We supply pouring equipment to small iron foundries, many of which still carry metal from furnace to mould in hand shanks.
We want a floor-mounted pouring manipulator: a balanced arm that carries a tilting ladle and is guided by one operator.

1. It carries 200 kg of molten iron at 4,200 mm radius, measured from the column to the ladle carrier's turning axis, and works in to 1,400 mm or closer. The foundry rams its own ladle lining, up to 40 kg.
2. It raises the ladle at least 1,200 mm, starting with the ladle's bottom no more than 100 mm off the floor. Full speed is at least 7 m/min, with a slow speed for setting down.
3. The arm turns at least 310 degrees about the column. The ladle carrier turns at least 300 degrees at the arm's end.
4. The ladle pours to either side and tilts at least 95 degrees each way.
5. The operator moves a full ladle sideways, in or out with no more than 150 N, and it stays where it is left.
6. The operator's hands stay at least 850 mm from the ladle's wall, and the operator watches the pour through a shield.
7. Neither a power cut nor a worn-out hoisting drive may let the ladle fall. An emergency stop is within reach of the hands.
8. Supply is 380 V, three-phase, 50 Hz, with 2.2 kW of drive power.
9. It bolts to four existing M24 studs, 870 by 890 mm apart, on a pad 1,200 mm square.
10. Nothing rises above 4.7 m in any position, because crane beams pass over it.
11. It weighs less than 2,000 kg, the limit of the customers' shop cranes.
12. It works in dust, sparks and radiant heat. The arm's joints need no daily greasing.
13. We will build 40 a year. The build cost should stay under EUR 20,000 and dedicated tooling under EUR 3,000.

## Design

The load changes by 200 kg with every pour, so fixed weights can balance the arm but never the metal. I need a layout in which the metal costs the operator nothing when he pushes the ladle in and out, and a motor only when it goes up.

**Why a pantograph**

A rope hoist on a jib is cheapest, but the ladle swings, and it turns against the operator as he tilts it. An arm with a motor at each joint is stiff, but metal, lining, ladle, carriage and wrist weigh about 4.1 kN. At 4.2 m the shoulder would have to hold 17 kN m, and three or four such drives would break the cost aim.

In a pantograph, the rear pivot, a roller shaft and the wrist lie on one line. If the roller runs level, the wrist runs level, so the load does no work in reach. If the rear pivot moves vertically, the wrist moves the other way, multiplied. One lift motor is then enough, and reach, slew, swivel and tilt stay manual.

I choose a ratio of 7, with 2,450 mm arms and 350 mm short sides. The brief's 2,800 mm of reach then needs 400 mm of track, and its 1,200 mm of lift needs 200 mm of slider travel. A ratio of 5 would need 560 and 300 mm, and a much larger head. At full reach and height the wrist is 4.57 m from the rear pivot, so the arms' 4.9 m is enough. Longer arms would only lift the elbow towards the crane beams.

**Forces inside the head**

The ratio multiplies forces too. Metal and lining are 2.4 kN, and the unbalanced weight of the rest adds 7.1 kN at the slider: 2.4 × 6 + 7.1 = 21.5 kN, upward. The rollers bear that pull and the weight of arms, counterweights and load, about 10 kN: 31.5 kN in all. They are hardened and crowned, and run on hardened, ground C45 tracks.

Balancing the slider with dead weight would take 2.2 t, more than the whole machine may weigh. So a 2.2 kW motor drives a bronze nut through link belts (2:1) and a spur pair (76:18). The nut pulls a Tr50x8 screw. At 14.7 N m and an assumed 32 % efficiency it gives 31 kN. The ladle rises at 1,430 / 8.44 × 8 mm × 6, or 8.1 m/min, and an inverter gives the slow speed. The screw's weakest section is the 24.75 mm relief under its top thread: 21,500 / 481 mm² = 45 MPa.

The thread's lead angle is about 3 degrees, so it locks itself. Even without friction the load would turn the countershaft with only 6.5 N m, against a 32 N m spring-applied brake. An unloaded safety nut turns 3 mm below the working nut. A switch watches that gap and bars raising as the thread wears. When the ladle is set down, 8 mm of lost motion trips another switch and bars lowering. Should that fail, keeper rails over the rollers take the drive's push.

The slider runs on needle rollers in two slotted bars, 210 mm apart in height. Two levelling rods keep the wrist upright and bring its couple back to the slider: about 1.6 kN m / 0.21 m = 7.6 kN on the rollers.

**Arms, balance and slew**

The arms are S355 box tube. The forearm, 120 by 80 by 5, bends most where its cheeks end: 4.1 kN × 1.77 m = 7.3 kN m, about 120 MPa. The upper arm is 120 by 80 by 4 inside a 140 by 100 root tube. Raw tubes don't fit each other closely, so plates welded to the inner tube's sides sit in slots in the outer one. The main pivots have sealed spherical roller bearings, which follow the pins' bending, and the rods have sealed ball bearings. None needs greasing.

Two cast-iron weights on bars behind the shoulder balance the arms in reach. The loaded arm sags, by an estimated 50 mm at full reach, and would run outward on level tracks. I therefore raise the tracks 1 in 200 to the front. The fitter trims each machine with 12 mm discs. A sprung plug in each short link rubs on its roller and adds drag: 2 × 578 N × 0.35 × 62/65 / 7 = 55 N at the ladle.

With the ladle swivelled outward I take 18 kN m at the column. A slewing ring would carry it, but two taper roller bearings with cups 219 mm apart cost less. They see at most 82 kN each, against static ratings above 300 kN. Their friction, roughly 25 N m, is 6 N at the ladle. The 245 by 9 neck tube would carry the whole moment at 18 × 10⁶ / 380,000 = 47 MPa. The spindle is weaker: 120 mm with a 75 mm bore at the upper bearing, it sees 18 × 10⁶ / 144,000 = 125 MPa, and its fatigue at the shoulder there must be worked out before release. A rocker between two polyurethane buffers ends the slew softly, and the drive box is set back to leave 25 mm for fingers.

**Keeping the hands away from the metal**

The ladle hangs at one end of a carriage and the handle stands at the other, with a 60 mm tilt shaft between them and a tempered glass screen. The full ladle bends the shaft by 2.8 kN × 0.41 m = 1.15 kN m, or 54 MPa. With its lining, the metal's centre lies about 60 mm below the tilt axis, so the ladle rights itself. Tilted 30 degrees to pour, it asks for some 60 N m, or about 140 N shared by two hands 437 mm from the axis. A spring pin locks the tilt every 45 degrees, and a brake lever at one grip pulls it. One ladle sleeve locates on its prong; the other is slotted, for heat growth and welding error.

The control cable runs inside the arms, with plugs at slider and wrist. It is silicone, the swivel seal is FKM and the tilt bearings have high-temperature grease.

**Making forty a year**

Forty sets don't pay for dies, so nearly everything is laser-cut plate, sawn tube and turned bar, welded in jigs, with bearing seats bored afterwards. Besides the cast-iron weights, the slew housing is the exception. Turned from solid it would start as a 175 kg billet and end near 25 kg, so I have it sand-cast in ductile iron on a simple pattern.

The column, with bearings and spindle, goes on the levelled base plate first. The head follows with its lift drive bolted underneath. The upper arm rolls in from the front before the keeper rails close the tracks. Then come forearm, wrist, weights, carriage and ladle. For service, the drive covers come off sideways and to the rear, the belts are link belts that join in place, and nipples grease the slew bearings and the lift nut.

**Check against the brief**

- Load and radius: the lift has 31 kN for 21.5 kN; radius 1,260 to 4,200 mm. Met by calculation, except for the spindle's fatigue.
- Lift: 1,326 mm between switches, at 8.1 m/min. Unloaded, the ladle's bottom starts 32 to 47 mm off the floor. Met.
- Slew 345, swivel 340, tilt 110 degrees each way, with a lip on either side of the ladle: met. Swivel and tilt have their whole range only clear of the column and floor.
- Push under 150 N: I estimate up to 115 N. To be tested.
- Staying put: in the two upper corners of the range the arm may pull with 42 N. Against that, 40 N of drag and 10 to 15 N of rolling friction would be thin. A full ladle that creeps can burn someone, so the drag is set to 55 N, the most it is made for: 55 + 10 = 65 N against 42 N. To be tested before the first metal is carried. That is reach only. In slew, 25 N m of friction holds 18 kN m only on a column within 1.4 mm/m of plumb, and the swivel's hold isn't worked out; unless both are shown to hold, they need brakes.
- Hands: the grips begin 963 mm from the ladle's wall. Met.
- Shield: the pane's top is 0.56 m above the tilt axis, so with the ladle low a standing operator looks over it, and with the ladle at its highest, under it. Missed, except at middle heights. Before release the pane must be enlarged to cover the view of the lip at every height from which the ladle can pour, and still clear the forearm as the carriage swivels; its shape and added weight have to be worked out.
- Falling ladle: self-locking screw, brake and safety nut; the emergency stop is at one grip. Met in design; wear switch to be tested.
- Supply and drive power: 380 V, 2.2 kW. Met.
- Studs and pad: the plate is 1,060 by 1,050 mm, its holes 870 by 890 mm apart. The fit is met. The anchorage is open: across the diagonal, 18 kN m / 1.24 m pulls one stud with about 14.5 kN. The buyer must still tell us how deep studs and pad go.
- Height: the elbow plates reach about 4.21 m. Met.
- Mass: I budgeted 1,250 kg, but the pieces add up to about 1,440 kg, mostly because of the weights. Under 2,000 kg either way; to be weighed.
- Heat, dust and greasing: sealed joints throughout the arm, so no daily greasing: met. Heat isn't shown: the front tilt bearing lies about 190 mm from the ladle's wall, with no heat shield. Bearing, seal and cable temperatures must be calculated, and a shield added if they are too high; heat life to be tested.
- Cost: not costed. One motor, stock sections, few casting patterns and standard bearings serve it. Parts and work must yet be priced against EUR 20,000, jigs and patterns against EUR 3,000, before release.

The weights sweep about 1.3 m behind the column, so that circle must be marked on the floor. Paint stops nobody from being crushed there, and a barrier on that circle would stand in the ladle's way at 1,400 mm. Keeping people out of the arm's way is still missed: before release, a fixed barrier with a gate must be laid out round the whole area that arm, ladle, handle and weights sweep, with room for the operator behind the handle when it points outward, and only him inside while the arm moves. The model has neither the larger pane nor the barrier yet.

design.py (build123d, millimetres) builds the pieces and their assembly, and ends with product, the parts list, where each made piece names the folder of its shop programs. Its other words: bodies: what moves as one, the first standing still; joins: how the copies of a body hold; joints: a tree, each at 0 in the pose drawn; stops: copies that meet at the end of a range; loops: pins that close a linkage; couples: gears, screws, belts and cables; springs: their two ends; cables: drawn only; order: each copy with the way it comes from, and how far; show: about six seconds of the product at work; stands: false if it is held, hung or bolted down; mounted: what a wall, door or bench holds; carries: the load of its use; yearly: how many are made in a year; spec: the ratings, loads, sizes and flows of such a product; drives: what moves each axis; tools: tool points with their payload. Part 1 of 7:

FILE: design.py
"""Counterweighted pantograph manipulator with a hand-tilted foundry ladle: 200 kg at 4,200 mm radius."""

import math
from collections import defaultdict
from contextlib import contextmanager

from build123d import *


def sin(angle):
    return math.sin(math.radians(angle))


def cos(angle):
    return math.cos(math.radians(angle))


def tan(angle):
    return math.tan(math.radians(angle))


# ---------------------------------------------------------------- standard parts
PITCH = {4: 0.7, 5: 0.8, 6: 1, 8: 1.25, 10: 1.5, 12: 1.75, 16: 2, 20: 2.5, 24: 3, 30: 3.5}  # ISO 261 coarse
CLEAR = {4: 4.5, 5: 5.5, 6: 6.6, 8: 9, 10: 11, 12: 13.5, 16: 17.5, 20: 22, 24: 26}  # ISO 273 medium
HEXAGON = {5: (8, 3.5, 4.7), 12: (18, 7.5, 10.8), 16: (24, 10, 14.8), 20: (30, 12.5, 18), 24: (36, 15, 21.5), 30: (46, 18.7, 25.6)}  # flats, head, nut
WASHER = {5: (5.3, 10, 1), 8: (8.4, 16, 1.6), 20: (21, 37, 3), 24: (25, 44, 4)}  # ISO 7089
SUNK = {6: 13.44, 8: 17.92, 10: 22.4, 12: 26.88, 16: 30}  # countersunk heads: ISO 10642, and DIN 7991 for M16
BUTTON = {4: (7.6, 2.2), 5: (9.5, 2.75), 6: (10.5, 3.3)}  # ISO 7380
KEYWAY = {20: (6, 3.5, 2.8), 28: (8, 4, 3.3), 36: (10, 5, 3.3)}  # DIN 6885 by shaft: width, depth in shaft, depth in hub
MAIN = (40, 80, 28)  # sealed spherical roller bearing 22208-2RS, which follows its pin's bending: bore, outside, width
ANGULAR = (40, 80, 30.2)  # sealed double-row ball bearing 3208-2RS, where one bearing keeps a piece square
BORE_CLIP = (83.5, 2.65, 2.5)  # DIN 472 for an 80 bore: the groove's diameter and width, the ring's thickness
SMALL = (25, 52, 15)  # ball bearing 6205
GUIDE = (30, 62, 29)  # yoke-type track roller NATR 30 PP
TILT = (60, 95, 18)  # ball bearing 6012
SLEW_TOP = (120, 180, 38, 29)  # taper roller bearing 32024: bore, outside, width, cup
SLEW_LOW = (100, 180, 37, 29)  # 30220
SWIVEL = (55, 100, 22.75, 18)  # 30211
THRUST = (65, 100, 23, 17.5)  # 32013
SLEW_SEAL, SWIVEL_SEAL = (130, 180, 15), (80, 100, 10)  # DIN 3760
SLEW_NUT, SWIVEL_NUT = (100, 130, 20), (55, 75, 11)  # self-locking shaft nut GUK 20; slotted nut KM 11
TAB_WASHER, TAB_SLOT, NILOS_T = (67, 81, 1.5), (8, 3), 0.5  # MB 11: ring, tabs, thickness; its slot in the spindle; a Nilos ring
SHIMS, SHIM = {14: 20, 25: 35, 40: 50, 42: 52, 60: 75, 80: 100}, 1  # DIN 988: outside by bore; the fitter picks 0.1 to 2 thick to take up the end play
LARGE_WASHER, CLINCH_HOLE = (17, 45, 6), 6.4  # DIN 6340 M16; for a self-clinching nut M5
SLIP = 0.02  # a g6 pin is so much under its H7 hole
TIGHT, SEAT_TIGHT = 0.015, 0.02  # a k6 shaft in a bearing; an N7 seat round one
SEAM = 0.2  # play of a piece in the hole that it is welded into
END_PLAY = 0.5  # a clamped pin ends so much short of its stack
CONTROL_CABLE, SOCKET, PLUG = 7, (16, 20, 4, 15), (12, 8.5, 20, 46)  # IEC 61076-2-101 M12: thread, flange, its height, tail; thread, its length, grip, length

# ---------------------------------------------------------------- pantograph
ARM, SHORT = 2450, 350  # upper arm and forearm; the short sides of the parallelogram
SCALE = ARM / SHORT
SHOULDER_Y, SHOULDER_Z = 325, 1702
ROLLER_Y, ROLLER_Z = 82, 1642
LEVEL_AHEAD, LEVEL_UP = 175, 142  # levelling rods' pins from the arm's pins
ROLLER_FRONT, ROLLER_REAR = -310, 110  # reach, between the buffers
SHOULDER_LOW, SHOULDER_HIGH = 1490, 1721  # lift: the ladle moves six times as far, the other way
OVERRUN = 5  # the limit switches trip so far before these ends, which leaves the ladle 1,326 of lift
SLEW_RANGE, SWIVEL_RANGE, TILT_RANGE = 345, 340, 110

# ---------------------------------------------------------------- base and column
BASE_W, BASE_L, BASE_T, BASE_Y, BASE_HOLE = 1060, 1050, 25, -80, 624
ANCHORS = [(x, BASE_Y + y) for x in (-435, 435) for y in (-445, 445)]
ANCHOR_L = 75  # the plate is levelled on its anchors, until the slew axis is plumb, and grouted
SPARE_HOLE = 14
SPARE_HOLES = [(x, y) for x in (-450, 450) for y in (-300, -100, 100)] + [(x, -450) for x in (-300, -100, 100, 300)]
COLUMN_TURN = 6  # the column's front, from the arm's plane
FOOT_D, FOOT_T, FOOT_HOLE, FOOT_PCD = 790, 20, 300, 670
COLUMN_D, COLUMN_WALL, COLUMN_Z, COLUMN_TOP = 318, 6, BASE_T + FOOT_T, 992
COLUMN_BEVEL = 5  # the top is butt-welded through the whole wall; the seam lies open under the collar
COLLAR_D, COLLAR_WALL, COLLAR_Z, COLLAR_H = 330, 6, 1000, 55
TOP_T, TOP_PCD, FACING = 24, 272, 1  # column top and neck plate are cut so much thicker, and faced after welding
GUSSET_W, GUSSET_H, GUSSET_T = 215, 355, 10
STOP_W, STOP_T, STOP_BODY, STOP_HEAD_H, STOP_Y = 20, 25, 34, 22, COLLAR_D / 2 + 3  # the slew stop is a rocker between two buffers, behind the column
STOP_PIVOT_D, STOP_PIVOT_Z, STOP_BUFFER_Z, STOP_TOP, STOP_BRACKET = 20, 880, 960, 1022, (120, 25, 10)
SLEW_BUFFER_D, SLEW_BUFFER_H = 40, 50  # one of them stops the loaded arm at full reach from a slow walk
SLEW_FEED_Z, SLEW_FEED_L, GREASE_HOLE = 840, 50, 18  # a grease nipple for the slew bearings, at the column's back
LUG_W, LUG_T, LUG_H, LUG_R = 25, 20, 74, 172  # it reaches down to the stop, which passes a finger's room under the lift drive
HOUSING_D, HOUSING_BORE, HOUSING_FLANGE, HOUSING_T, HOUSING_L = 200, 168, 298, 28, 320
HOUSING_TOP, HOUSING_SEAT = COLLAR_Z + COLLAR_H, COLUMN_TOP + TOP_T
SLEW_TOP_Z, SLEW_LOW_Z = HOUSING_TOP - 70, HOUSING_TOP - HOUSING_L + SLEW_LOW[3] + 2  # backs of the two cups
SPINDLE_BORE, SPINDLE_Z, SPINDLE_TOP = 75, SLEW_LOW_Z - SLEW_LOW[2] - 26, 1274
SPINDLE_MOUTH, SPINDLE_MOUTH_L = 100, 170  # inside the neck, which takes the bending there
SPINDLE_WAYS = [(-16, 16, 3), (-16, 0, 9), (16, 0, 6), (0, 16, 5), (0, -16, 5), (0, 0, 7), (16, 16, 5), (-16, -16, 5)]  # places and diameters of the cables in it
HAND_HOLE, HAND_HOLE_Z, HAND_COVER, HAND_SCREW = 120, SPINDLE_Z + 8, (54, 164, 3), 72  # at the slew nut; the cover's angle, height and thickness
CABINET_W, CABINET_H, CABINET_DEEP, CABINET_Z, CABINET_T = 310, 368, 172, 170, 1.5
DOOR_T, DOOR_EDGE, DOOR_LAP, DOOR_LUG = 2, 20, 4, (24, 28, 5)
GASKET, DOOR_GAP = (10, 3), 2  # foam tape on the door: its width and thickness, and what the screws squeeze it to
WINDOW_W, WINDOW_H, WINDOW_Z = 56, 47, 278
PANEL_W, PANEL_H, PANEL_T = 290, 350, 5
CABINET_SCREWS, CABINET_WAYS, WAY_D = (45, 290), (110, 150), 25  # heights over the cabinet's floor
MAINS_AT = (150, 45)  # mains entry: ahead of the back, over the floor
BRACKET_W, BRACKET_H, BRACKET_SPAN, BRACKET_FOOT, BRACKET_T = 56, 104, 110, 24, 4
DEVICES = {  # switchgear on the mounting plate: across, up; width, height, depth
    "Inverter": (92, 225, 90, 170, 135),
    "Braking resistor": (92, 70, 60, 80, 30),
    "Contactor": (-118, 280, 45, 75, 85),
    "Safety relay": (-82, 288, 23, 90, 85),
    "Brake relay": (-52, 280, 28, 75, 70),
    "Control supply": (-92, 165, 82, 99, 30),
    "Terminal block": (-80, 62, 110, 46, 40),
}
BREAKER = (54, 80, 45)
DEVICE_LUG, DEVICE_FOOT, LUG_REACH = 7, 4, 18
EARTH_AT, FLOOR_EARTH_AT, DOOR_EARTH_AT = (32, 50), (-125, -120), (-95, 110)
FAN, FAN_T, FAN_PITCH, FAN_AHEAD, FILTER_T, INLET_L = 80, 25, 71.5, 118, 7, 64  # blows in through the cabinet's floor
VENT_W, VENT_PITCH, VENT_X = 7, 10, 48  # the air leaves beside the fan, through a second filter

# ---------------------------------------------------------------- neck and head
NECK_D, NECK_FLANGE_D, NECK_FLANGE_T, NECK_Z = 245, 326, 25, 1061
NECK_WALL, NECK_BEVEL = 9, 8  # the plate is butt-welded through the whole wall, under a fillet as large as the bevel
KEY_HOLE = 14  # in the neck flange: as the head is slewed, a key reaches each of the slew housing's screws through it
HEAD_Z, FLOOR_T, FLOOR_HALF, FLOOR_FRONT, FLOOR_REAR = 1280, 25, 175, -345, 490
NECK_PLATE_W, NECK_PLATE_L, NECK_PLATE_T = 340, 300, 19
NECK_BOLTS = [(x, y) for x in (-128, 128) for y in (-125, 125)]  # their threads run through the floor, clear of the side plates' seams
FLOOR_TOP = HEAD_Z + FLOOR_T
FLOOR_WAY = (-70, 215, 44)  # cable way
SIDE_X, SIDE_T, SIDE_TOP, SIDE_STEP, SIDE_LOW, SIDE_REAR = 148, 12, 1562, 285, 1435, 575
SIDE_OUT = SIDE_X + SIDE_T
SIDE_NOTCH, SIDE_HOLE = (405, 450, 1380), (102, 1492, 25)
RATING_PLATE, RATING_PLATE_AT = (145, 95, 0.8), (-40, 1417)  # on the left side plate
CROSS_T, FRONT_TOP = 6, 1538
POST_W, POST_WALL, STRIP_T, STRIP_TOP = 60, 8, 25, 1732
NOSE_Y = FLOOR_FRONT - POST_W
STRIP_SCREWS, STRIP_SCREW_X = (1310, 1425, 1540), 136
GUIDE_W, GUIDE_T, GUIDE_Z, GUIDE_TOP, SLOT_Z, SLOT_W = 134, 20, 1375, 1995, 1455, GUIDE[1] + 0.3
ROLLER_D, ROLLER_FLANGE, ROLLER_PLAY = 130, 150, 0.5
TRACK_W, TRACK_T, TRACK_SCREWS, LEDGE = 35, 14, (-330, 135, 185), 20
TRACK_RISE = 1 / 200  # toward the front: the loaded arm sags as it reaches out, and would run out on level tracks
LEDGE_X = SIDE_X - LEDGE / 2
BUFFER_D, BUFFER_H, BUFFER_X = 30, 30, 144
STOP_POST_W, STOP_POST_L, STOP_POST_Y = 30, 45, ROLLER_REAR + ROLLER_D / 2 + BUFFER_H
RAIL, RAIL_Z, RAIL_FOOT, RAIL_HEEL = 20, ROLLER_Z + ROLLER_D / 2 + 5, (30, 22), 30  # the keeper rails are deep enough for the drive's whole push
RAIL_BACK = [(200, RAIL_Z + RAIL_HEEL), (110, 1758), (40, 1770), (-200, 1770), (-310, 1755)]
RAIL_DOWEL, RAIL_DOWEL_IN, RAIL_DOWEL_Z = (12, 40), 23, RAIL_Z - 1
RAIL_SCREWS = (STOP_POST_Y + 11, STOP_POST_Y + 33)
GUARD_T, GUARD_Z, GUARD_REAR, GUARD_TOP, GUARD_JOG = 2, 1528, 292, 1990, 228
GUARD_SCREWS, GUARD_SCREW_Z = (-325, -148, 37, 210, 277), 1545

# ---------------------------------------------------------------- lift drive
CASE_TOP, CASE_T, CASE_GAP, CASE_HALF, CASE_FRONT, CASE_REAR = 1215, 25, 118, 198.5, 188, 788.5
CASE_LOW = CASE_TOP - CASE_T - CASE_GAP  # top of the lower plate
MODULE, PINION_TEETH, WHEEL_TEETH, BACKLASH = 3, 18, 76, 0.2
WHEEL_Z, WHEEL_W, PINION_W = 1100, 30, 36
WHEEL_HOLES, PULLEY_HOLES = (32, 162), (30, 96)  # six lightening holes in each: their diameter and circle
COUNTER_Y = SHOULDER_Y + MODULE * (PINION_TEETH + WHEEL_TEETH) / 2
SMALL_PULLEY, LARGE_PULLEY, BELT_SPAN, PULLEY_Z, PULLEY_W = 80, 160, 216, 1152, 28  # ISO 4183 SPZ; the link belts are joined 4 % short of their way, which tensions them
BELT_GROOVES, GROOVE_PITCH_W, GROOVE_RIM, GROOVE_DEEP, GROOVE_ANGLE = (8, 20), 8.5, 2, 11, 38
MOTOR_Y = COUNTER_Y + BELT_SPAN
MOTOR_D, MOTOR_L, MOTOR_FLANGE, MOTOR_SPIGOT, MOTOR_PCD, MOTOR_SHAFT, MOTOR_OUT = 196, 312, 160, 110, 130, 28, 60  # IEC 100L B14
MOTOR_RPM, MOTOR_TORQUE, MOTOR_SLIDE, MOTOR_OPENING, MOTOR_RECESS = 1430, 14.7, 12, 92, (111, 4)
BRAKE_D, BRAKE_H, BRAKE_PCD, BRAKE_BORE = 148, 55, 132, 20
SCREW_D, SCREW_LEAD, SCREW_CORE, NUT_BORE, NUT_ROOT, THREAD_TIP = 50, 8, 41, 42, 51, 2.8  # DIN 103 Tr50x8
THREAD_START = 4.75  # both ends of each trapezoid thread are chamfered at 45 degrees to past its root, so that it starts blunt
SCREW_THREAD, SCREW_RELIEF, SCREW_SHANK, SCREW_END, SCREW_DISC = 384, 12, 36, 714, (70, 8)
NUT_Z, NUT_THREAD, NUT_BODY, NUT_FLANGE, NUT_FLANGE_T, NUT_PCD = CASE_LOW - CASE_T, 100, 85, 125, 12, 106
NUT_SEAT, NUT_SEAL, END_CAP, V_RING = 16.5, (65, 85, 8), (42, 7), (32, 40, 6)  # depth of the lower cup's seat; DIN 3760 under it; under the countershaft; over the pinion
HOOD_R, HOOD_REAR_R, HOOD_T, HOOD_FLANGE, HOOD_NECK = 121, 36, 2, (16, 4, 9), (108, 2)  # inside radii and wall; the flange's width, thickness and line of screws; the tube round the nut
NECK_FOAM, BATH_PLUG, BATH_BOSS, BATH_Z, DRAIN_AT = (114, 102, 4), (14, 1.5, 12), (24, 12), 1118, (85, SHOULDER_Y)  # DIN 908; the hood holds 1.3 l of fluid grease, NLGI 00, up to its side plug
SAFETY_D, SAFETY_L, WEAR_GAP, DRIVE_PIN, DRIVE_PIN_PCD, DRIVE_PIN_IN = 64.5, 32, 3, (4, 20), 58, 9  # the gap lies open under the bearing plate, and closes as the lift nut wears
SAFETY_RIM, WEAR_SWITCH, WEAR_SWITCH_X, WEAR_SWITCH_GAP = (120, 6, 8), (12, 45, 17), -52, 2.5  # the rim rises away from the switch, which drops out at half the gap: the nut is then renewed
WEAR_BRACKET, WEAR_SHELF_Z, WEAR_SCREWS = (32, 4), 1004, [(-108, SHOULDER_Y + y) for y in (-8, 8)]
NUT_CAP_D, NUT_CAP_T, NUT_CAP_HUB, NUT_CAP_H, NUT_CAP_PCD, NUT_CAP_SEAT, NUT_WAY, GREASE_Z = 130, 6, 92, 24, 116, 3, 88, 12
SPIRAL_D, SPIRAL_BORE, NUT_FEED_L = 76, 55, 140  # the screw's telescopic cover; the grease tube
PILLAR_D, PILLAR_SPIGOT, PILLAR_X, PILLAR_Y = 30, (20, 6), 165, (270, 405)
CASE_SCREWS, CASE_SPACER_D, CASE_SPIGOT = [(x, y) for x in (-130, 130) for y in (230, 450)], 36, (24, 5)  # their threads run through the floor, clear of the side plates' seams
CASE_WAY, CASE_EARTH_AT, CASE_POCKET = (-160, 335, 20), (-84, 325), (140, 630, 90, 280, 20, 12)  # two pockets lighten the gear plate beside the motor: middle, size, depth, corners
SWITCH_BAR, SWITCH_BAR_Y, SWITCH_D, SWITCH_GAP, SWITCH_SLIDE = (50, 5, 48, 6), 390, 18, 3, 8  # the bar: width, thickness, foot, bend
COVER_T, COVER_Z, COVER_TOP, COVER_FRONT, COVER_SEAM, PAN_T, PAN_H = 1.5, 750, 1270, 172, 445, 2, 30
BAY = [(166, 174), (68, 238)]  # the drive box is set back round the slew stop, 25 clear of it all the way: ISO 13854
FRONT_COVER_SCREWS = [(205, CASE_TOP - 13), (PILLAR_Y[1], CASE_LOW - 12), (PILLAR_Y[1], COVER_Z + 19)]
REAR_COVER_SCREWS = [(765, CASE_TOP - 13), (765, COVER_Z + 19)]
GEARING = LARGE_PULLEY / SMALL_PULLEY * WHEEL_TEETH / PINION_TEETH

# ---------------------------------------------------------------- slider and pivots
SLIDER_X, SLIDER_T, GUIDE_SPAN = 112, 15, 210
BLOCK_W, BLOCK_T, BLOCK_DROP, BLOCK_BORE, BLOCK_SEAT = 90, 40, SHOULDER_LOW - FLOOR_TOP, 37.5, 48
BALL_R, SCREW_HEAD_D, SCREW_HEAD_Z, SCREW_HEAD_TOP, SCREW_KEY_Z, KEY_PLAY = 30, 68, 34.4, 52, 12, 0.1  # the screw hangs in a ball seat; heights over the block's underside
LOST_MOTION = 8  # when the ladle is set down, the screw rises so far in the block, and its head trips the set-down switch
SWITCH_PLATE, SWITCH_PLATE_AT, SET_DOWN_Z, SOCKET_X = (115, 62, 4), (-37.5, 12), SCREW_HEAD_TOP + 5, -75  # on the block's front
SHOE_AHEAD, SHOE_UP, SHOE_D, SHOE_STEM, SHOE_LOBE, SHOE_PLAY = 55, (-125, 60), 26, 14, 18, 0.25  # four greased shoes run between two slideways; shims under their heads set the play
SLIDEWAY, SLIDEWAY_SEAT, SLIDEWAY_SCREWS = (30, 8), (50, 2), range(1360, 1800, 85)  # shims of 0 to 4 at each screw set the slideways plumb and parallel in the welded head
SLIDEWAY_X, SLIDEWAY_Y, SLIDEWAY_SINK = SIDE_X - SLIDEWAY_SEAT[1] - SLIDEWAY[1], SHOULDER_Y - SHOE_AHEAD, 0.5
RING_D, RING_L, LIP_BORE, LIP, RING_COVER_T = 105, 36, 72, 4, 3
SHOULDER_RING_L, RING_X = 40, 97  # the shoulder's bearings begin at RING_X
NARROW, WIDE = 100, 120  # gaps of the forks; what goes into them is two shims shorter
DUST_T, RECESS = 6, 4  # a dust cap, and how far it enters the mouth of its bearing's seat
BOSS_D, ROD_BOSS_D, SHOULDER_BOSS_D, ANCHOR_BOSS_D = 100, 64, 70, 50
CAP_D, CAP_T, ROD_CAP_D, ROD_CAP_T = 52, 8, 38, 7
SPACER_D, ROD_SPACER_D, GUIDE_SPACER_D = 50, 33, 46
LINK_X, LINK_T, LINK_EYE, LINK_WEB = 69, 40, 52, 56
LINK_SEAT = LINK_X + LIP
ROLLER_X, ROLLER_W, ROLLER_CROWN = 112, 41, 500  # the crown keeps the tread off its edges as the shaft bends
ROLLER_SEAT = ROLLER_X + ROLLER_W - LIP - ANGULAR[2]
DRAG_R, DRAG_HOLE, DRAG_PLUG, DRAG_SPRING = 62, 18.5, (18.3, 12), (18, 3, 28)  # a plug in each short link rubs on its roller with 578 N: 55 N at the ladle
DRAG_SCREW, DRAG_THREAD, DRAG_NUT = (20, 1.5, 25), 16, (30, 10)  # it sets the drag from 0 to 55 N at the ladle, 10 N a turn, and is locked by a thin nut
DRAG_SPRING_L = 19.75

# ---------------------------------------------------------------- arms and counterweights
SLEEVE, SLEEVE_TAIL, SLEEVE_END, STEP_T = (140, 100, 5), 60, 1420, 6  # sections: height, width, wall
SPLICE, SPLICE_W, SPLICE_BEVEL, SPLICE_GAP = 250, 70, 4, 0.5  # the upper arm's tube runs on inside the sleeve; a plate on each side of it is welded flush into a slot there
SPLICE_IN = SPLICE + 15
ELBOW_STRAP, WRIST_STRAP, PLUG_WELD = 100, 45, (16, 70)  # how far a boss's strap runs back into its tube; the plug welds' diameter and place
UPPER_TUBE, FORE_TUBE, LOWER_TUBE, ROD_TUBE = (120, 80, 4), (120, 80, 5), (80, 60, 3), (50, 50, 2)
ARM_SHORT_OF, LOWER_SHORT_OF, ROD_SHORT_OF = 20, 32, 21  # tube ends, from the pivots
CABLE_HOLE, SHOULDER_HOLE_AT, ELBOW_HOLE_AT, WRIST_HOLE_AT, CLIP_AT = 20, (75, 25), 130, 60, 270  # from the pivots
CROSS_AT, CROSS_D, CROSS_GUSSET = (595, 30), 28, (95, 140, 10)  # the cross pin clears the guards at full reach and lift
CHEEK_T, CHEEK_L, CHEEK_BACK, CHEEK_BELLY, CHEEK_END, BACK_T = 8, 680, 72, 115, 80, 4
COLLAR_T, BULKHEAD_AT, BULKHEAD_DROP = 10, 530, 65
ELBOW_T, ELBOW_R, ELBOW_TIP, ELBOW_RING_X = 8, 75, 40, 64
BAR_X, BAR_T, BAR_W, BAR_NOSE, WEIGHT_AT = 216, 16, 106, 625, (-720, 0)  # the weights bend the ribbed bars 1.5 inward, which leaves 11 to the drive covers' screws
BAR_RIB_W, BAR_RIB_T, BAR_RIB_UP, BAR_RIB_NOSE, BAR_RIB_TAIL = 70, 6, 45, (435, 40), (-450, 8)  # each end, and its corner's radius
WEIGHT_D, WEIGHT_T, WEIGHT_EDGE, AXLE_D, LARGE_DISC, SMALL_DISC = 440, 128, 5, 40, (210, 12), (120, 25)
LARGE_DISCS = 4  # a side; the fitter trims the reach with none to six of them, each worth 10 N at full radius
AXLE_HEAD, AXLE_THREAD = 50, 130  # the head is countersunk flush; the nut runs down to the weight itself

# ---------------------------------------------------------------- wrist and carriage; heights from the wrist pin
WRIST_T, WRIST_R, WRIST_TIP, WRIST_FLOOR, WRIST_FLOOR_T, WRIST_WEB_TOP, WRIST_WEB_IN, POST_AHEAD = 8, 65, 55, -63, 20, 76, 15, 80
STUB_D, STUB_Z, STUB_TOP = 146, -252, WRIST_FLOOR - WRIST_FLOOR_T
SWIVEL_TOP_Z, SWIVEL_LOW_Z = -135, -215  # backs of the two cups
SWIVEL_STOP_R, SWIVEL_GROOVE, SWIVEL_BORE, SWIVEL_HEAD = 62, (12.2, 13), 25, (80, 12)
SWIVEL_DOWEL, DOWEL_LEAD, SWIVEL_COVER, SWIVEL_COVER_SCREWS = (12, 40), 2.5, (124, 116, 2), [(50, 45), (-50, -45)]
FLANGE_D, FLANGE_Z, FLANGE_T, POST_FLANGE_T, FLANGE_PCD = 212, -280, 25, 20, 182
POST_D, POST_TUBE_WALL, AXIS_Z = 121, 5, -895
CARRIAGE, CARRIAGE_FRONT, CARRIAGE_REAR, END_T, INDEX_DROP = (160, 220, 4), -95, 555, 10, 128
CARRIAGE_TOP = CARRIAGE[0] / 2  # heights from here on are from the tilt axis
CARRIAGE_HOLE, CARRIAGE_HOLES, CARRIAGE_COVER, CARRIAGE_COVER_PCD = 90, (30, 465), (130, 2), 112  # hand holes in its underside, at both bends of the cable
TILT_HOUSING_D, TILT_HOUSING_L = 125, 26
INDEX_R, INDEX_ANGLES, INDEX_HOLE = 95, (-90, -45, 0, 45, 90), 13
RIB_T, RIB_H, RIB_ENDS = 10, 70, (-42, -12, 445, 515)
SCREEN_X, SCREEN_W, SCREEN_H, SCREEN_TUBE = 430, 630, 445, (30, 30, 2)
SCREEN_Z = CARRIAGE_TOP + RIB_H + SCREEN_H / 2
SEAT_L, SEAT_T, SEAT_SCREW, STAY_D, RAIL_BUSH_D = 190, 12, 75, 8, 12
TAB_W, TAB_L, TAB_T, TAB_HOLE, TAB_Y, PANE_T = 26, 45, 5, 32, 135, 5
SHAFT_HUB_D, SHAFT_END_D, HUB_X, CABLE_GROOVE = 70, 28, 600, (10, 12, 480, 592)
FORK_X, FORK_T, FORK_H, FORK_W, PRONG_Y, PRONG_Z = -236, 35, 85, 620, 270, 15
PRONG_D, PRONG_TIP_D, PRONG_END, PRONG_NOSE = 38, 32, -580, (18, 15)
PRONG_SPIGOT, SLEEVE_MOUTH, SLEEVE_CONE = 30, 41, 25  # the prongs pass through the bar and are welded on both sides; the sleeves' mouths lead them in
HANDLE_X, HANDLE_TUBE, HANDLE_HALF, HANDLE_RISE, HANDLE_LEAN, HANDLE_OUT, HANDLE_CAP_T = 650, (50, 50, 4), 148, 220, 24, 402, 3
HANDLE_KNEE, HANDLE_MITRE = HANDLE_HALF + HANDLE_RISE * tan(HANDLE_LEAN), (90 - HANDLE_LEAN) / 2
CROSSBAR_TUBE, CROSSBAR_Z, HUB_D, HUB_END = (40, 40, 3), 145, 42, 677
GRIP_D, GRIP_L, GRIP_Y = 30, 205, 378
MAIN_BOX, MAIN_BOX_X, GRIP_BOX, GRIP_BOX_Y, BOX_WALL, LID_T = (160, 110, 72), 640, (60, 64, 77), 318, 3, 14
MAIN_BOX_Z = CROSSBAR_Z + CROSSBAR_TUBE[0] / 2 + MAIN_BOX[1] / 2
BOX_TAB, BOX_SCREW_Y, BOX_SCREW_UP, GRIP_BOX_SCREW = (130, 34, 6), 50, 22, 12
SELECTOR, STOP_BUTTON, PUSH_BUTTON = (22, 30, 10, 45), (22, 30, 8, 45), (16, 20, 5, 35)  # IEC 60947 thread, bezel, its height, depth
LATCH_X, LATCH_L, LATCH_W, LATCH_DROP, LATCH_END, LATCH_STRIP, LATCH_TRAVEL = 615, 50, 32, 118, 736, (25, 6), 12
LATCH_D, LATCH_TIP_D, LATCH_COLLAR, LATCH_SPRING, LATCH_SCREWS = 16, 12, (22, 5), (14, 1.4, 82), (-41, -54)
LATCH_GUIDE_D, LATCH_GUIDE_RIM, LATCH_GUIDE_GAP = 24, (28, 3), 3  # a bush guides the pin up to the index plate
TILT_STOP = TILT_RANGE + 2 * math.degrees(math.asin((LATCH_GUIDE_D + 13) / 4 / INDEX_R))  # where the latch's guide meets the head of an M8 cap screw
LEVER_X, LEVER_OFF, LEVER_ROLL, LEVER_SWING = 702, 36, 75, 20  # behind the far grip

# ---------------------------------------------------------------- ladle
LADLE_X, LADLE_Z, LADLE_H, LADLE_LOW_D, LADLE_TOP_D, LADLE_T, LADLE_FLOOR_T, LADLE_FLOOR_UP = -505, -270, 500, 392, 432, 4, 8, 8
BAND_Z, BAND_H, BAND_T, LADLE_SEAM = 220, 100, 8, 1  # full and lined, the ladle hangs below the tilt axis and rights itself
LIP_ROOT, LIP_HALF_ANGLE, LIP_OUT, LIP_RISE, LIP_BEND = 327, 32, 292, 10, 10
NOTCH = [(LIP_ROOT + 30, 3), (LIP_ROOT + 110, 17.5), (LADLE_H, 30.4)]  # height and half angle of the notch behind a lip
SLEEVE_D, SLEEVE_L, LADLE_LUG_T = 54, 70, 25
SLEEVE_BORE, SLEEVE_SLOT, SLOT_MOUTH = 34, 42, 50  # one sleeve locates the ladle; the other is slotted, and lets it be 4 wider or narrower, as welded or hot

LOW, HIGH = (Align.CENTER, Align.CENTER, Align.MIN), (Align.CENTER, Align.CENTER, Align.MAX)


# ================================================================ sketches and features
def outline(*corners):
    """A sketch that runs anticlockwise through points (x, y) and round circles (x, y, radius)."""
    rounds = [(Vector(c[0], c[1]), c[2] if len(c) > 2 else 0) for c in corners]
    normals = []
    for (p, r), (q, s) in zip(rounds, rounds[1:] + rounds[:1]):
        normals.append((q - p).normalized().rotate(Axis.Z, -math.degrees(math.acos((r - s) / (q - p).length))))
    with BuildSketch(mode=Mode.PRIVATE) as sketch:
        with BuildLine():
            for k, (p, r) in enumerate(rounds):
                q, s = rounds[(k + 1) % len(rounds)]
                if r:
                    TangentArc(p + normals[k - 1] * r, p + normals[k] * r, tangent=normals[k - 1].rotate(Axis.Z, 90))
                Line(p + normals[k] * r, q + normals[k] * s)
        make_face()
    return sketch.sketch


def half_section(outside, inside=(), start=0, edge=1):
    """Half the section of a turned piece, from steps (diameter, length) up the z axis. Edges are chamfered, except at grooves."""
    def side(steps, way):
        points, z = [], start
        sizes = [way * d for d, _ in steps]
        groove = [0 < k < len(steps) - 1 and sizes[k - 1] > sizes[k] < sizes[k + 1] and steps[k][1] < 10 for k in range(len(steps))]
        for k, (d, length) in enumerate(steps):
            for j, at, into in ((k - 1, z, 1), (k + 1, z + length, -1)):
                drop = (sizes[k] - sizes[j]) / 2 * (not groove[j]) if 0 <= j < len(steps) else 2 * edge
                c = max(min(edge, drop / 2, length / 3), 0)
                points += [(d / 2 - way * c, at), (d / 2, at + into * c)][::into] if c else [(d / 2, at)]
            z += length
        return points
    outer = side(outside, 1)
    inner = side(inside, -1) if inside else [(0, start), (0, outer[-1][1])]
    with BuildSketch(Plane.XZ, mode=Mode.PRIVATE) as sketch:
        Polygon(*outer, *inner[::-1], align=None)
    return sketch.sketch


def box_section(height, width, wall, x):
    """A hollow section across X at x, high along Y; corners to EN 10219."""
    with BuildSketch(Plane.YZ.offset(x), mode=Mode.PRIVATE) as sketch:
        RectangleRounded(height, width, 2 * wall)
        RectangleRounded(height - 2 * wall, width - 2 * wall, wall, mode=Mode.SUBTRACT)
    return sketch.sketch


def bent_section(path, t, radius, plane=Plane.XY):
    """The section of a bent sheet, which lies to the left of the path."""
    points = [Vector(p) for p in path]
    ways = [(b - a).normalized() for a, b in zip(points, points[1:])]
    left = [w.rotate(Axis.Z, 90) for w in ways]
    with BuildSketch(plane, mode=Mode.PRIVATE) as sketch:
        with BuildLine():
            for off in (0, t):
                last = points[0] + left[0] * off
                for k in range(1, len(points) - 1):
                    turn = math.degrees(math.atan2(ways[k - 1].cross(ways[k]).Z, ways[k - 1].dot(ways[k])))
                    back = (radius + t * (turn > 0)) * tan(abs(turn) / 2)
                    a, b = points[k] - ways[k - 1] * back + left[k - 1] * off, points[k] + ways[k] * back + left[k] * off
                    Line(last, a)
                    TangentArc(a, b, tangent=ways[k - 1])
                    last = b
                Line(last, points[-1] + left[-1] * off)
            Line(points[0], points[0] + left[0] * t)
            Line(points[-1], points[-1] + left[-1] * t)
        make_face()
    return sketch.sketch


def gear_section(teeth):
    """Involute teeth, 20 degrees, with a tooth on +X; their tips run on past the blank."""
    pitch = MODULE * teeth / 2
    base, root, tip = pitch * cos(20), pitch - 1.25 * MODULE, pitch + 1.1 * MODULE
    involute = lambda r: math.sqrt(max((r / base) ** 2 - 1, 0)) - math.acos(min(base / r, 1))
    half = lambda r: math.degrees((math.pi * MODULE / 2 - BACKLASH) / (2 * pitch) + involute(pitch) - involute(r))
    toe = root + 0.3 * MODULE
    foot = max(base, toe)
    flank = [foot + (tip - foot) * k / 4 for k in range(5)]
    at, heel = lambda r, a: (r * cos(a), r * sin(a)), half(foot) + math.degrees(0.2 * MODULE / root)
    with BuildLine(mode=Mode.PRIVATE) as tooth:
        Polyline(at(root, -heel), *[at(r, -half(foot)) for r in sorted({toe, foot})])
        Spline(*[at(r, -half(r)) for r in flank])
        Line(at(tip, -half(tip)), at(tip, half(tip)))
        Spline(*[at(r, half(r)) for r in flank[::-1]])
        Polyline(*[at(r, half(foot)) for r in sorted({toe, foot}, reverse=True)], at(root, heel), at(root, 360 / teeth - heel))
    return Face(Wire([edge.rotate(Axis.Z, 360 * k / teeth) for k in range(teeth) for edge in tooth.edges()]))


def ring_of(diameter, count, first=0):
    return [(diameter / 2 * cos(first + 360 * k / count), diameter / 2 * sin(first + 360 * k / count)) for k in range(count)]


def facing(point, normal, x_dir=None):
    """A place on a face: its z axis points out of the material."""
    return Location(Plane(origin=point, x_dir=x_dir, z_dir=normal))


def on_top(points, z):
    return [Pos(x, y, z) for x, y in points]


def from_below(points, z):
    return [facing((x, y, z), (0, 0, -1)) for x, y in points]


def cut_holes(profile, spots):
    with BuildPart(mode=Mode.PRIVATE) as tool:
        with BuildSketch(Plane.XZ):
            Polygon((0, 2), (profile[0][0], 2), *profile, align=None)
        revolve(axis=Axis.Z)
    with Locations(*spots):
        add(tool.part, mode=Mode.SUBTRACT)


def holes(d, depth, spots):
    cut_holes([(d / 2, -depth), (0, -depth)], spots)


def tapped(d, depth, spots):
    """Blind tapped holes: the thread, three pitches of core hole, the drill's point."""
    core, drilled = (d - PITCH[d]) / 2, depth + 3 * PITCH[d]
    cut_holes([(d / 2, -depth), (core, -depth), (core, -drilled), (0, -drilled - core / tan(59))], spots)


def countersunk(d, mouth, depth, spots):
    cut_holes([(mouth / 2, 0), (d / 2, (d - mouth) / 2), (d / 2, -depth), (0, -depth)], spots)


def counterbored(d, depth, spots):
    """For a socket cap screw, its head 1 below the face."""
    head = {6: 11, 8: 15, 10: 18}[d] / 2
    cut_holes([(head, -d - 1), (CLEAR[d] / 2, -d - 1), (CLEAR[d] / 2, -depth), (0, -depth)], spots)


def seats(bearing, depth, bore, through, spots, tight=0):
    """A bearing's seat with its lead-in, and the bore behind its shoulder."""
    r = (bearing[1] - tight) / 2
    cut_holes([(r + 0.5, 0), (r, -0.5), (r, -depth), (bore / 2, -depth), (bore / 2, -through), (0, -through)], spots)


def clip_groove(z, at=(0, 0)):
    """A circlip's groove in a bearing's seat, from z upward."""
    with Locations((*at, z)):
        Cylinder(BORE_CLIP[0] / 2, BORE_CLIP[1], align=LOW, mode=Mode.SUBTRACT)


def spigot_seats(d, depth, bore, through, spots):
    """A reamed seat for a spigot, round a screw's hole."""
    cut_holes([(d / 2 + 0.5, 0), (d / 2, -0.5), (d / 2, -depth), (bore / 2, -depth - (d - bore) / 2 / tan(59)), (bore / 2, -through), (0, -through)], spots)


def pin_holes(d, t, points):
    """Reamed holes in a cheek, with a lead-in on the side that the pin enters."""
    countersunk(d, d + 1, t, from_below(points, 0))


def key_seat(d, length, z):
    """A keyway for a DIN 6885 A key, on the +X side of a shaft."""
    width, deep, _ = KEYWAY[d]
    with BuildSketch(Plane.YZ.offset(d / 2 - deep), mode=Mode.PRIVATE) as slot:
        with Locations((0, z)):
            SlotOverall(length, width, rotation=90)
    extrude(slot.sketch, amount=deep + 1, mode=Mode.SUBTRACT)


def hub_keyway(d, play=0):
    width, _, deep = KEYWAY[d]
    Box(d / 2 + deep + 4 * play, width + play, 400, align=(Align.MIN, Align.CENTER, Align.CENTER), mode=Mode.SUBTRACT)


def thread_end(d, length, pitch=None):
    """Steps of a turned thread, from its shoulder: the relief, then the thread."""
    pitch = pitch or PITCH[d]
    relief = int(1.5 * pitch) + 1
    return [(d - 1.5 * pitch, relief), (d, length - relief)]


def cut_trapezoid_thread(root, crest, start, turns):
    """A right-hand 30 degree groove, from its root's diameter to beyond the crest's; it begins on +X at z = start."""
    r, mouth = root / 2, crest / 2 + math.copysign(0.5, crest - root)
    half = THREAD_TIP / 2 + abs(mouth - r) * tan(15)
    with BuildPart(mode=Mode.PRIVATE) as turn:
        with BuildSketch(Plane.XZ):
            Polygon(*[(r, THREAD_TIP / 2), (r, -THREAD_TIP / 2), (mouth, -half), (mouth, half)][::1 if mouth > r else -1], align=None)
        sweep(path=Edge.make_helix(SCREW_LEAD, SCREW_LEAD, r), is_frenet=True)
    for k in range(turns):
        add(Pos(0, 0, start + k * SCREW_LEAD) * turn.part, mode=Mode.SUBTRACT, clean=False)


def nut_mouths(low, high):
    """Countersinks a nut's trapezoid thread at both ends."""
    mouth = NUT_BORE / 2 + THREAD_START
    cut_holes([(mouth, 0), (NUT_BORE / 2, -THREAD_START), (0, -THREAD_START)], [Pos(0, 0, high), *from_below([(0, 0)], low)])


def ring(d, bore, length, edge=0.5):
    with BuildPart() as piece:
        revolve(half_section([(d, length)], [(bore, length)], edge=edge), Axis.Z)
    return piece.part


def pipe(d, wall, length):
    with BuildPart() as piece:
        with BuildSketch():
            Circle(d / 2)
            Circle(d / 2 - wall, mode=Mode.SUBTRACT)
        extrude(amount=length)
    return piece.part


def flat(width, height, t):
    with BuildPart() as piece:
        Box(width, height, t, align=LOW)
    return piece.part


def mitred_tube(section, start, end, first=0, last=0):
    """A hollow section along X, its ends sawn at angles about Z."""
    with BuildPart() as tube:
        extrude(box_section(*section, start - section[0]), amount=end - start + 2 * section[0])
        split(bisect_by=Plane((start, 0, 0), z_dir=(cos(first), -sin(first), 0)), keep=Keep.TOP)
        split(bisect_by=Plane((end, 0, 0), z_dir=(cos(last), -sin(last), 0)), keep=Keep.BOTTOM)
    return tube.part


# ================================================================ base, column and cabinet
FOOT_SCREWS = ring_of(FOOT_PCD, 6, 30)
HOUSING_SCREWS = ring_of(TOP_PCD, 16, 180 / 16)
HOUSING_NECK, HOUSING_CUPS = HOUSING_TOP - HOUSING_SEAT - HOUSING_T, (SLEW_LOW_Z - HOUSING_TOP + HOUSING_L, HOUSING_TOP - SLEW_TOP_Z)  # over the flange; depths of the seats
DOOR_SCREWS = [(x * (CABINET_W / 2 - CABINET_T - DOOR_LUG[0] / 2), z) for x in (-1, 1) for z in (DOOR_EDGE, CABINET_H - DOOR_EDGE)]
FAN_SCREWS = [(x * FAN_PITCH / 2, y * FAN_PITCH / 2) for x in (-1, 1) for y in (-1, 1)]
VENTS = [(x * VENT_X, -FAN_AHEAD) for x in (-1, 1)]
BRACKET_SCREWS = [(0, WINDOW_Z + y * (BRACKET_SPAN / 2 + BRACKET_FOOT - 8)) for y in (-1, 1)]
CABINET_PATH = [(CABINET_W / 2, -CABINET_DEEP), (CABINET_W / 2, 0), (-CABINET_W / 2, 0), (-CABINET_W / 2, -CABINET_DEEP)]
BRACKET_PATH = [(-BRACKET_SPAN / 2 - BRACKET_FOOT, 0), (-BRACKET_SPAN / 2, 0), (-BRACKET_SPAN / 2, BRACKET_H - BRACKET_T),
                (BRACKET_SPAN / 2, BRACKET_H - BRACKET_T), (BRACKET_SPAN / 2, 0), (BRACKET_SPAN / 2 + BRACKET_FOOT, 0)]


def device_screws(x, z, width, height, depth):
    return [(x, z + y * (height / 2 + DEVICE_LUG)) for y in (-1, 1)]


def make_base_plate():
    with BuildPart() as plate:
        with BuildSketch():
            with Locations((0, BASE_Y)):
                RectangleRounded(BASE_W, BASE_L, 5)
            opening = RegularPolygon(BASE_HOLE / 2, 6, major_radius=False, rotation=COLUMN_TURN, mode=Mode.PRIVATE)
            add(opening.face().fillet_2d(BASE_HOLE / 10, opening.vertices()), mode=Mode.SUBTRACT)  # under the column's foot
            with Locations(*ANCHORS):
                Circle(CLEAR[24] / 2, mode=Mode.SUBTRACT)
        extrude(amount=BASE_T)
        holes(16, BASE_T, on_top(ring_of(FOOT_PCD, 6, 30 + COLUMN_TURN), BASE_T))
        holes(SPARE_HOLE, BASE_T, on_top(SPARE_HOLES, BASE_T))
    return plate.part


def make_column_foot():
    with BuildPart() as foot:
        with BuildSketch():
            Circle(FOOT_D / 2)
            Circle(FOOT_HOLE / 2, mode=Mode.SUBTRACT)
        extrude(amount=FOOT_T)
        countersunk(CLEAR[16], SUNK[16], FOOT_T, on_top(FOOT_SCREWS, FOOT_T))
    return foot.part


def make_column_pipe():
    front = lambda heights: [facing((0, -COLUMN_D / 2, CABINET_Z - COLUMN_Z + z), (0, -1, 0)) for z in heights]
    rear = lambda heights: [facing((0, COLUMN_D / 2, HAND_HOLE_Z - COLUMN_Z + z), (0, 1, 0)) for z in heights]
    with BuildPart() as column:
        add(pipe(COLUMN_D, COLUMN_WALL, COLUMN_TOP - COLUMN_Z))
        chamfer(column.faces().sort_by(Axis.Z)[-1].outer_wire().edges(), COLUMN_BEVEL)
        holes(6, 2 * COLUMN_WALL, front(CABINET_SCREWS))
        holes(WAY_D, 2 * COLUMN_WALL, front(CABINET_WAYS))
        holes(HAND_HOLE, HAND_HOLE / 4, rear([0]))
        holes(6, 2 * COLUMN_WALL, rear([-HAND_SCREW, HAND_SCREW]))
        holes(GREASE_HOLE, 2 * COLUMN_WALL, rear([SLEW_FEED_Z - HAND_HOLE_Z]))
    return column.part


def make_hand_hole_cover():
    """Rolled to the column; its middle is on +X."""
    angle, height, t = HAND_COVER
    with BuildPart() as cover:
        with BuildSketch(Plane.XZ.rotated((0, 0, -angle / 2))):
            with Locations((COLUMN_D / 2 + t / 2, 0)):
                Rectangle(t, height)
        revolve(axis=Axis.Z, revolution_arc=angle)
        holes(CLEAR[6], 2 * t, [facing((COLUMN_D / 2 + t, 0, z), (1, 0, 0)) for z in (-HAND_SCREW, HAND_SCREW)])
    return cover.part


def make_column_top():
    with BuildPart() as top:
        with BuildSketch():
            Circle((COLUMN_D - SEAM) / 2)
            Circle(HOUSING_D / 2 + 0.25, mode=Mode.SUBTRACT)
        extrude(amount=TOP_T)
        holes(12, TOP_T, on_top(HOUSING_SCREWS, TOP_T))
    return top.part


def make_column_collar():
    """A guard round the slew housing's screws; it carries no load, and is stitched on once the top is faced."""
    return pipe(COLLAR_D, COLLAR_WALL, COLLAR_H)


def gusset(height):
    """A gusset, cut off level at that height."""
    with BuildPart() as plate:
        extrude(outline((12, 0), (GUSSET_W, 0), (GUSSET_W, 8), (8 + (GUSSET_W - 8) * (GUSSET_H - height) / (GUSSET_H - 8), height), (0, height), (0, 12)), GUSSET_T)
    return plate.part


def make_gusset():
    return gusset(GUSSET_H)


def make_short_gusset():
    return gusset(CABINET_Z - COLUMN_Z)


def make_slew_stop():
    """It rocks about the origin when the lug meets its head; it is drawn at rest"""
    top, r = STOP_TOP - STOP_PIVOT_Z, STOP_BODY / 2
    right = [(r, top - STOP_HEAD_H - 20), (STOP_W / 2, top - STOP_HEAD_H), (STOP_W / 2, top)]
    with BuildPart() as rocker:
        extrude(outline((0, 0, r), *right, *[(-x, y) for x, y in right[::-1]]), STOP_T)
        holes(STOP_PIVOT_D + 0.5, STOP_T, [Pos(0, 0, STOP_T)])
    return rocker.part


def make_stop_pivot():
    """z = 0 is the rocker's inner face."""
    foot = STOP_Y - COLUMN_D / 2
    with BuildPart() as pivot:
        revolve(half_section([(STOP_PIVOT_D + 8, foot), (STOP_PIVOT_D, STOP_T + END_PLAY)], start=-foot, edge=0.5), Axis.Z)
        tapped(8, 17, [Pos(0, 0, STOP_T + END_PLAY)])
    return pivot.part


STOP_FACE, STOP_BUFFER_Y = STOP_BODY / 2 + SLEW_BUFFER_H, STOP_Y + STOP_T / 2


def make_stop_bracket():
    """X and Y are the column's."""
    (heel, t, relief), r, top = STOP_BRACKET, COLUMN_D / 2, STOP_BUFFER_Y + SLEW_BUFFER_D / 2
    with BuildPart() as bracket:
        with BuildSketch():
            Polygon((STOP_FACE, 100), (heel, 100), (heel, 135), (STOP_FACE + 20, top - relief), (STOP_FACE, top), align=None)
            Circle(r, mode=Mode.SUBTRACT)
        extrude(amount=t)
        tapped(8, 13, [facing((STOP_FACE, STOP_BUFFER_Y, t / 2), (-1, 0, 0))])
    return bracket.part

def make_slew_housing():
    """A sand casting in EN-GJS-500-7; the flange's rim and the bore between the seats stay as cast."""
    (low, top), neck = HOUSING_CUPS, HOUSING_NECK
    with BuildPart() as housing:
        revolve(half_section([(HOUSING_D, HOUSING_L - HOUSING_T - neck), (HOUSING_FLANGE, HOUSING_T), (HOUSING_D, neck)],
                             [(SLEW_LOW[1], low), (HOUSING_BORE, HOUSING_L - low - top), (SLEW_TOP[1], top)], -HOUSING_L), Axis.Z)
        holes(CLEAR[12], HOUSING_T, on_top(HOUSING_SCREWS, -neck))
        holes(6, HOUSING_D / 4, [facing((0, HOUSING_D / 2, SLEW_FEED_Z - HOUSING_TOP), (0, 1, 0))])
    return housing.part


def make_cabinet_body():
    """Back and sides; the back's outside is y = 0."""
    back = lambda heights: [facing((0, 0, z), (0, 1, 0)) for z in heights]
    with BuildPart() as body:
        extrude(bent_section(CABINET_PATH, CABINET_T, CABINET_T, Plane.XY.offset(CABINET_T)), CABINET_H - 2 * CABINET_T, dir=(0, 0, 1))
        holes(CLEAR[6], CABINET_T, back(CABINET_SCREWS))
        holes(WAY_D, CABINET_T, back(CABINET_WAYS))
        holes(20.5, CABINET_T, [facing((x * CABINET_W / 2, -MAINS_AT[0], MAINS_AT[1]), (x, 0, 0)) for x in (-1, 1)])  # for M20 glands
    return body.part


def make_cabinet_lid():
    with BuildPart() as lid:
        with BuildSketch() as sketch:
            Rectangle(CABINET_W, CABINET_DEEP, align=(Align.CENTER, Align.MAX))
            fillet(sketch.vertices().group_by(Axis.Y)[-1], 2 * CABINET_T)
        extrude(amount=CABINET_T)
    return lid.part


def make_cabinet_floor():
    with BuildPart() as floor:
        add(make_cabinet_lid())
        with BuildSketch():
            with Locations(*VENTS):
                with GridLocations(0, VENT_PITCH, 1, 7):
                    SlotOverall(INLET_L, VENT_W)
                with Locations(*FAN_SCREWS):
                    Circle(CLEAR[4] / 2)
        extrude(amount=CABINET_T, mode=Mode.SUBTRACT)
        holes(5, CABINET_T, on_top([FLOOR_EARTH_AT], CABINET_T))  # for a self-clinching stud
    return floor.part


def make_door_lug():
    with BuildPart() as lug:
        Box(*DOOR_LUG, align=LOW)
        holes(5, DOOR_LUG[2], [Pos(0, 0, DOOR_LUG[2])])
    return lug.part


def make_cabinet_door():
    with BuildPart() as door:
        with BuildSketch():
            with Locations((0, CABINET_H / 2)):
                RectangleRounded(CABINET_W + 2 * DOOR_LAP, CABINET_H + 2 * DOOR_LAP, 2)
            with Locations((0, WINDOW_Z)):
                RectangleRounded(WINDOW_W, WINDOW_H, 1, mode=Mode.SUBTRACT)
            with Locations(*DOOR_SCREWS):
                Circle(CLEAR[5] / 2, mode=Mode.SUBTRACT)
        extrude(amount=DOOR_T)
        holes(5, DOOR_T, on_top([DOOR_EARTH_AT], DOOR_T))  # for a self-clinching stud
    return door.part


def make_mounting_plate():
    with BuildPart() as plate:
        with BuildSketch():
            with Locations((0, CABINET_H / 2)):
                RectangleRounded(PANEL_W, PANEL_H, 3)
            with Locations(*DOOR_SCREWS):
                Rectangle(DOOR_LUG[0] + 4, DOOR_LUG[1] + 4, mode=Mode.SUBTRACT)  # passes the door's lugs
            with Locations(*[(0, z) for z in CABINET_WAYS]):
                Circle(WAY_D / 2, mode=Mode.SUBTRACT)
            with Locations(*[(0, z) for z in CABINET_SCREWS]):
                Circle(CLEAR[6] / 2, mode=Mode.SUBTRACT)
        extrude(amount=PANEL_T)
        holes(5, PANEL_T, on_top([EARTH_AT], PANEL_T))
        holes(4, PANEL_T, on_top(BRACKET_SCREWS + [p for device in DEVICES.values() for p in device_screws(*device)], PANEL_T))
    return plate.part


def make_breaker_bracket():
    with BuildPart() as bracket:
        extrude(bent_section(BRACKET_PATH, BRACKET_T, BRACKET_T, Plane.YZ.offset(-BRACKET_W / 2)), BRACKET_W, dir=(1, 0, 0))
        holes(CLEAR[4], BRACKET_T, on_top([(x, z - WINDOW_Z) for x, z in BRACKET_SCREWS], BRACKET_T))
        holes(4, BRACKET_T, on_top(device_screws(0, 0, *BREAKER), BRACKET_H))
    return bracket.part


# ================================================================ neck and head
NECK_TUBE_Z, NECK_TOP = NECK_Z + NECK_FLANGE_T, HEAD_Z - NECK_PLATE_T
SLOT_TOP = SHOULDER_HIGH + GUIDE_SPAN - (SLOT_W - GUIDE[1]) / 2  # the upper rollers stop here
TRACK_END = STOP_POST_Y - 8
TRACK_SEAT = Pos(0, ROLLER_Y, ROLLER_Z - ROLLER_D / 2 - TRACK_T) * Rot(-math.degrees(math.atan(TRACK_RISE)), 0, 0) * Pos(0, -ROLLER_Y, 0)


def make_spindle():
    """Hollow, for the cables; z is the height over the floor less SPINDLE_Z."""
    low, top = SLEW_LOW_Z - SLEW_LOW[2] + 6, SLEW_TOP_Z + SLEW_TOP[2]  # the thread's relief lies inside the lower cone, so that the Nilos ring is centred
    waist = top - SLEW_TOP[2] - 4 - SLEW_LOW_Z
    steps = [*thread_end(SLEW_LOW[0], low - SPINDLE_Z, 2)[::-1], (SLEW_LOW[0], SLEW_LOW_Z - low), (112, waist), (SLEW_TOP[0], SLEW_TOP[2] + 4), (SLEW_SEAL[0], SPINDLE_TOP - top)]
    with BuildPart() as spindle:
        revolve(half_section(steps, [(SPINDLE_BORE, SPINDLE_TOP - SPINDLE_Z - SPINDLE_MOUTH_L), (SPINDLE_MOUTH, SPINDLE_MOUTH_L)], edge=1.5), Axis.Z)
    return spindle.part


def make_neck_flange():
    with BuildPart() as flange:
        add(pipe(NECK_FLANGE_D, (NECK_FLANGE_D - SLEW_SEAL[0] - SEAM) / 2, NECK_FLANGE_T))
        holes(KEY_HOLE, NECK_FLANGE_T, [Pos(TOP_PCD / 2, 0, NECK_FLANGE_T)])
    return flange.part


def make_neck_tube():
    with BuildPart() as tube:
        add(pipe(NECK_D, NECK_WALL, NECK_TOP - NECK_TUBE_Z))
        chamfer(tube.faces().sort_by(Axis.Z)[-1].outer_wire().edges(), NECK_BEVEL)
    return tube.part


def make_neck_plate():
    with BuildPart() as plate:
        with BuildSketch():
            RectangleRounded(NECK_PLATE_W, NECK_PLATE_L, 8)
            Circle((SLEW_SEAL[0] + SEAM) / 2, mode=Mode.SUBTRACT)
            with Locations(*NECK_BOLTS):
                Circle(CLEAR[20] / 2, mode=Mode.SUBTRACT)
        extrude(amount=NECK_PLATE_T)
    return plate.part


def make_slew_lug():
    """Hangs from the neck flange's rim; X is outward from the axis."""
    rim, drop = NECK_FLANGE_D / 2, LUG_H - NECK_FLANGE_T + 4
    with BuildPart() as lug:
        extrude(outline((LUG_R, -drop), (LUG_R + LUG_T, -drop), (LUG_R + LUG_T, LUG_H - drop), (rim, LUG_H - drop), (rim, 0), (LUG_R, 0)), LUG_W)
    return lug.part


def make_head_floor():
    with BuildPart() as floor:
        with BuildSketch():
            with Locations((0, FLOOR_FRONT)):
                Rectangle(2 * FLOOR_HALF, FLOOR_REAR - FLOOR_FRONT, align=(Align.CENTER, Align.MIN))
            RectangleRounded(230, 260, 50, mode=Mode.SUBTRACT)  # over the neck plate
            with Locations((0, -240)):
                RectangleRounded(270, 170, 30, mode=Mode.SUBTRACT)
            with Locations((35, 207)):
                RectangleRounded(130, 94, 25, mode=Mode.SUBTRACT)  # beside the cable way
            with Locations((0, COUNTER_Y)):
                RectangleRounded(BRAKE_D + 12, BRAKE_D + 12, 40, mode=Mode.SUBTRACT)  # the brake lifts out here
            with Locations((0, SHOULDER_Y)):
                Circle(SPIRAL_D / 2 + 4, mode=Mode.SUBTRACT)
            with Locations(FLOOR_WAY[:2]):
                Circle(FLOOR_WAY[2] / 2, mode=Mode.SUBTRACT)
        extrude(amount=FLOOR_T)
        holes(20, FLOOR_T, on_top(NECK_BOLTS, FLOOR_T))
        spigot_seats(CASE_SPIGOT[0], CASE_SPIGOT[1] + 1.5, 16, FLOOR_T, from_below(CASE_SCREWS, 0))
    return floor.part
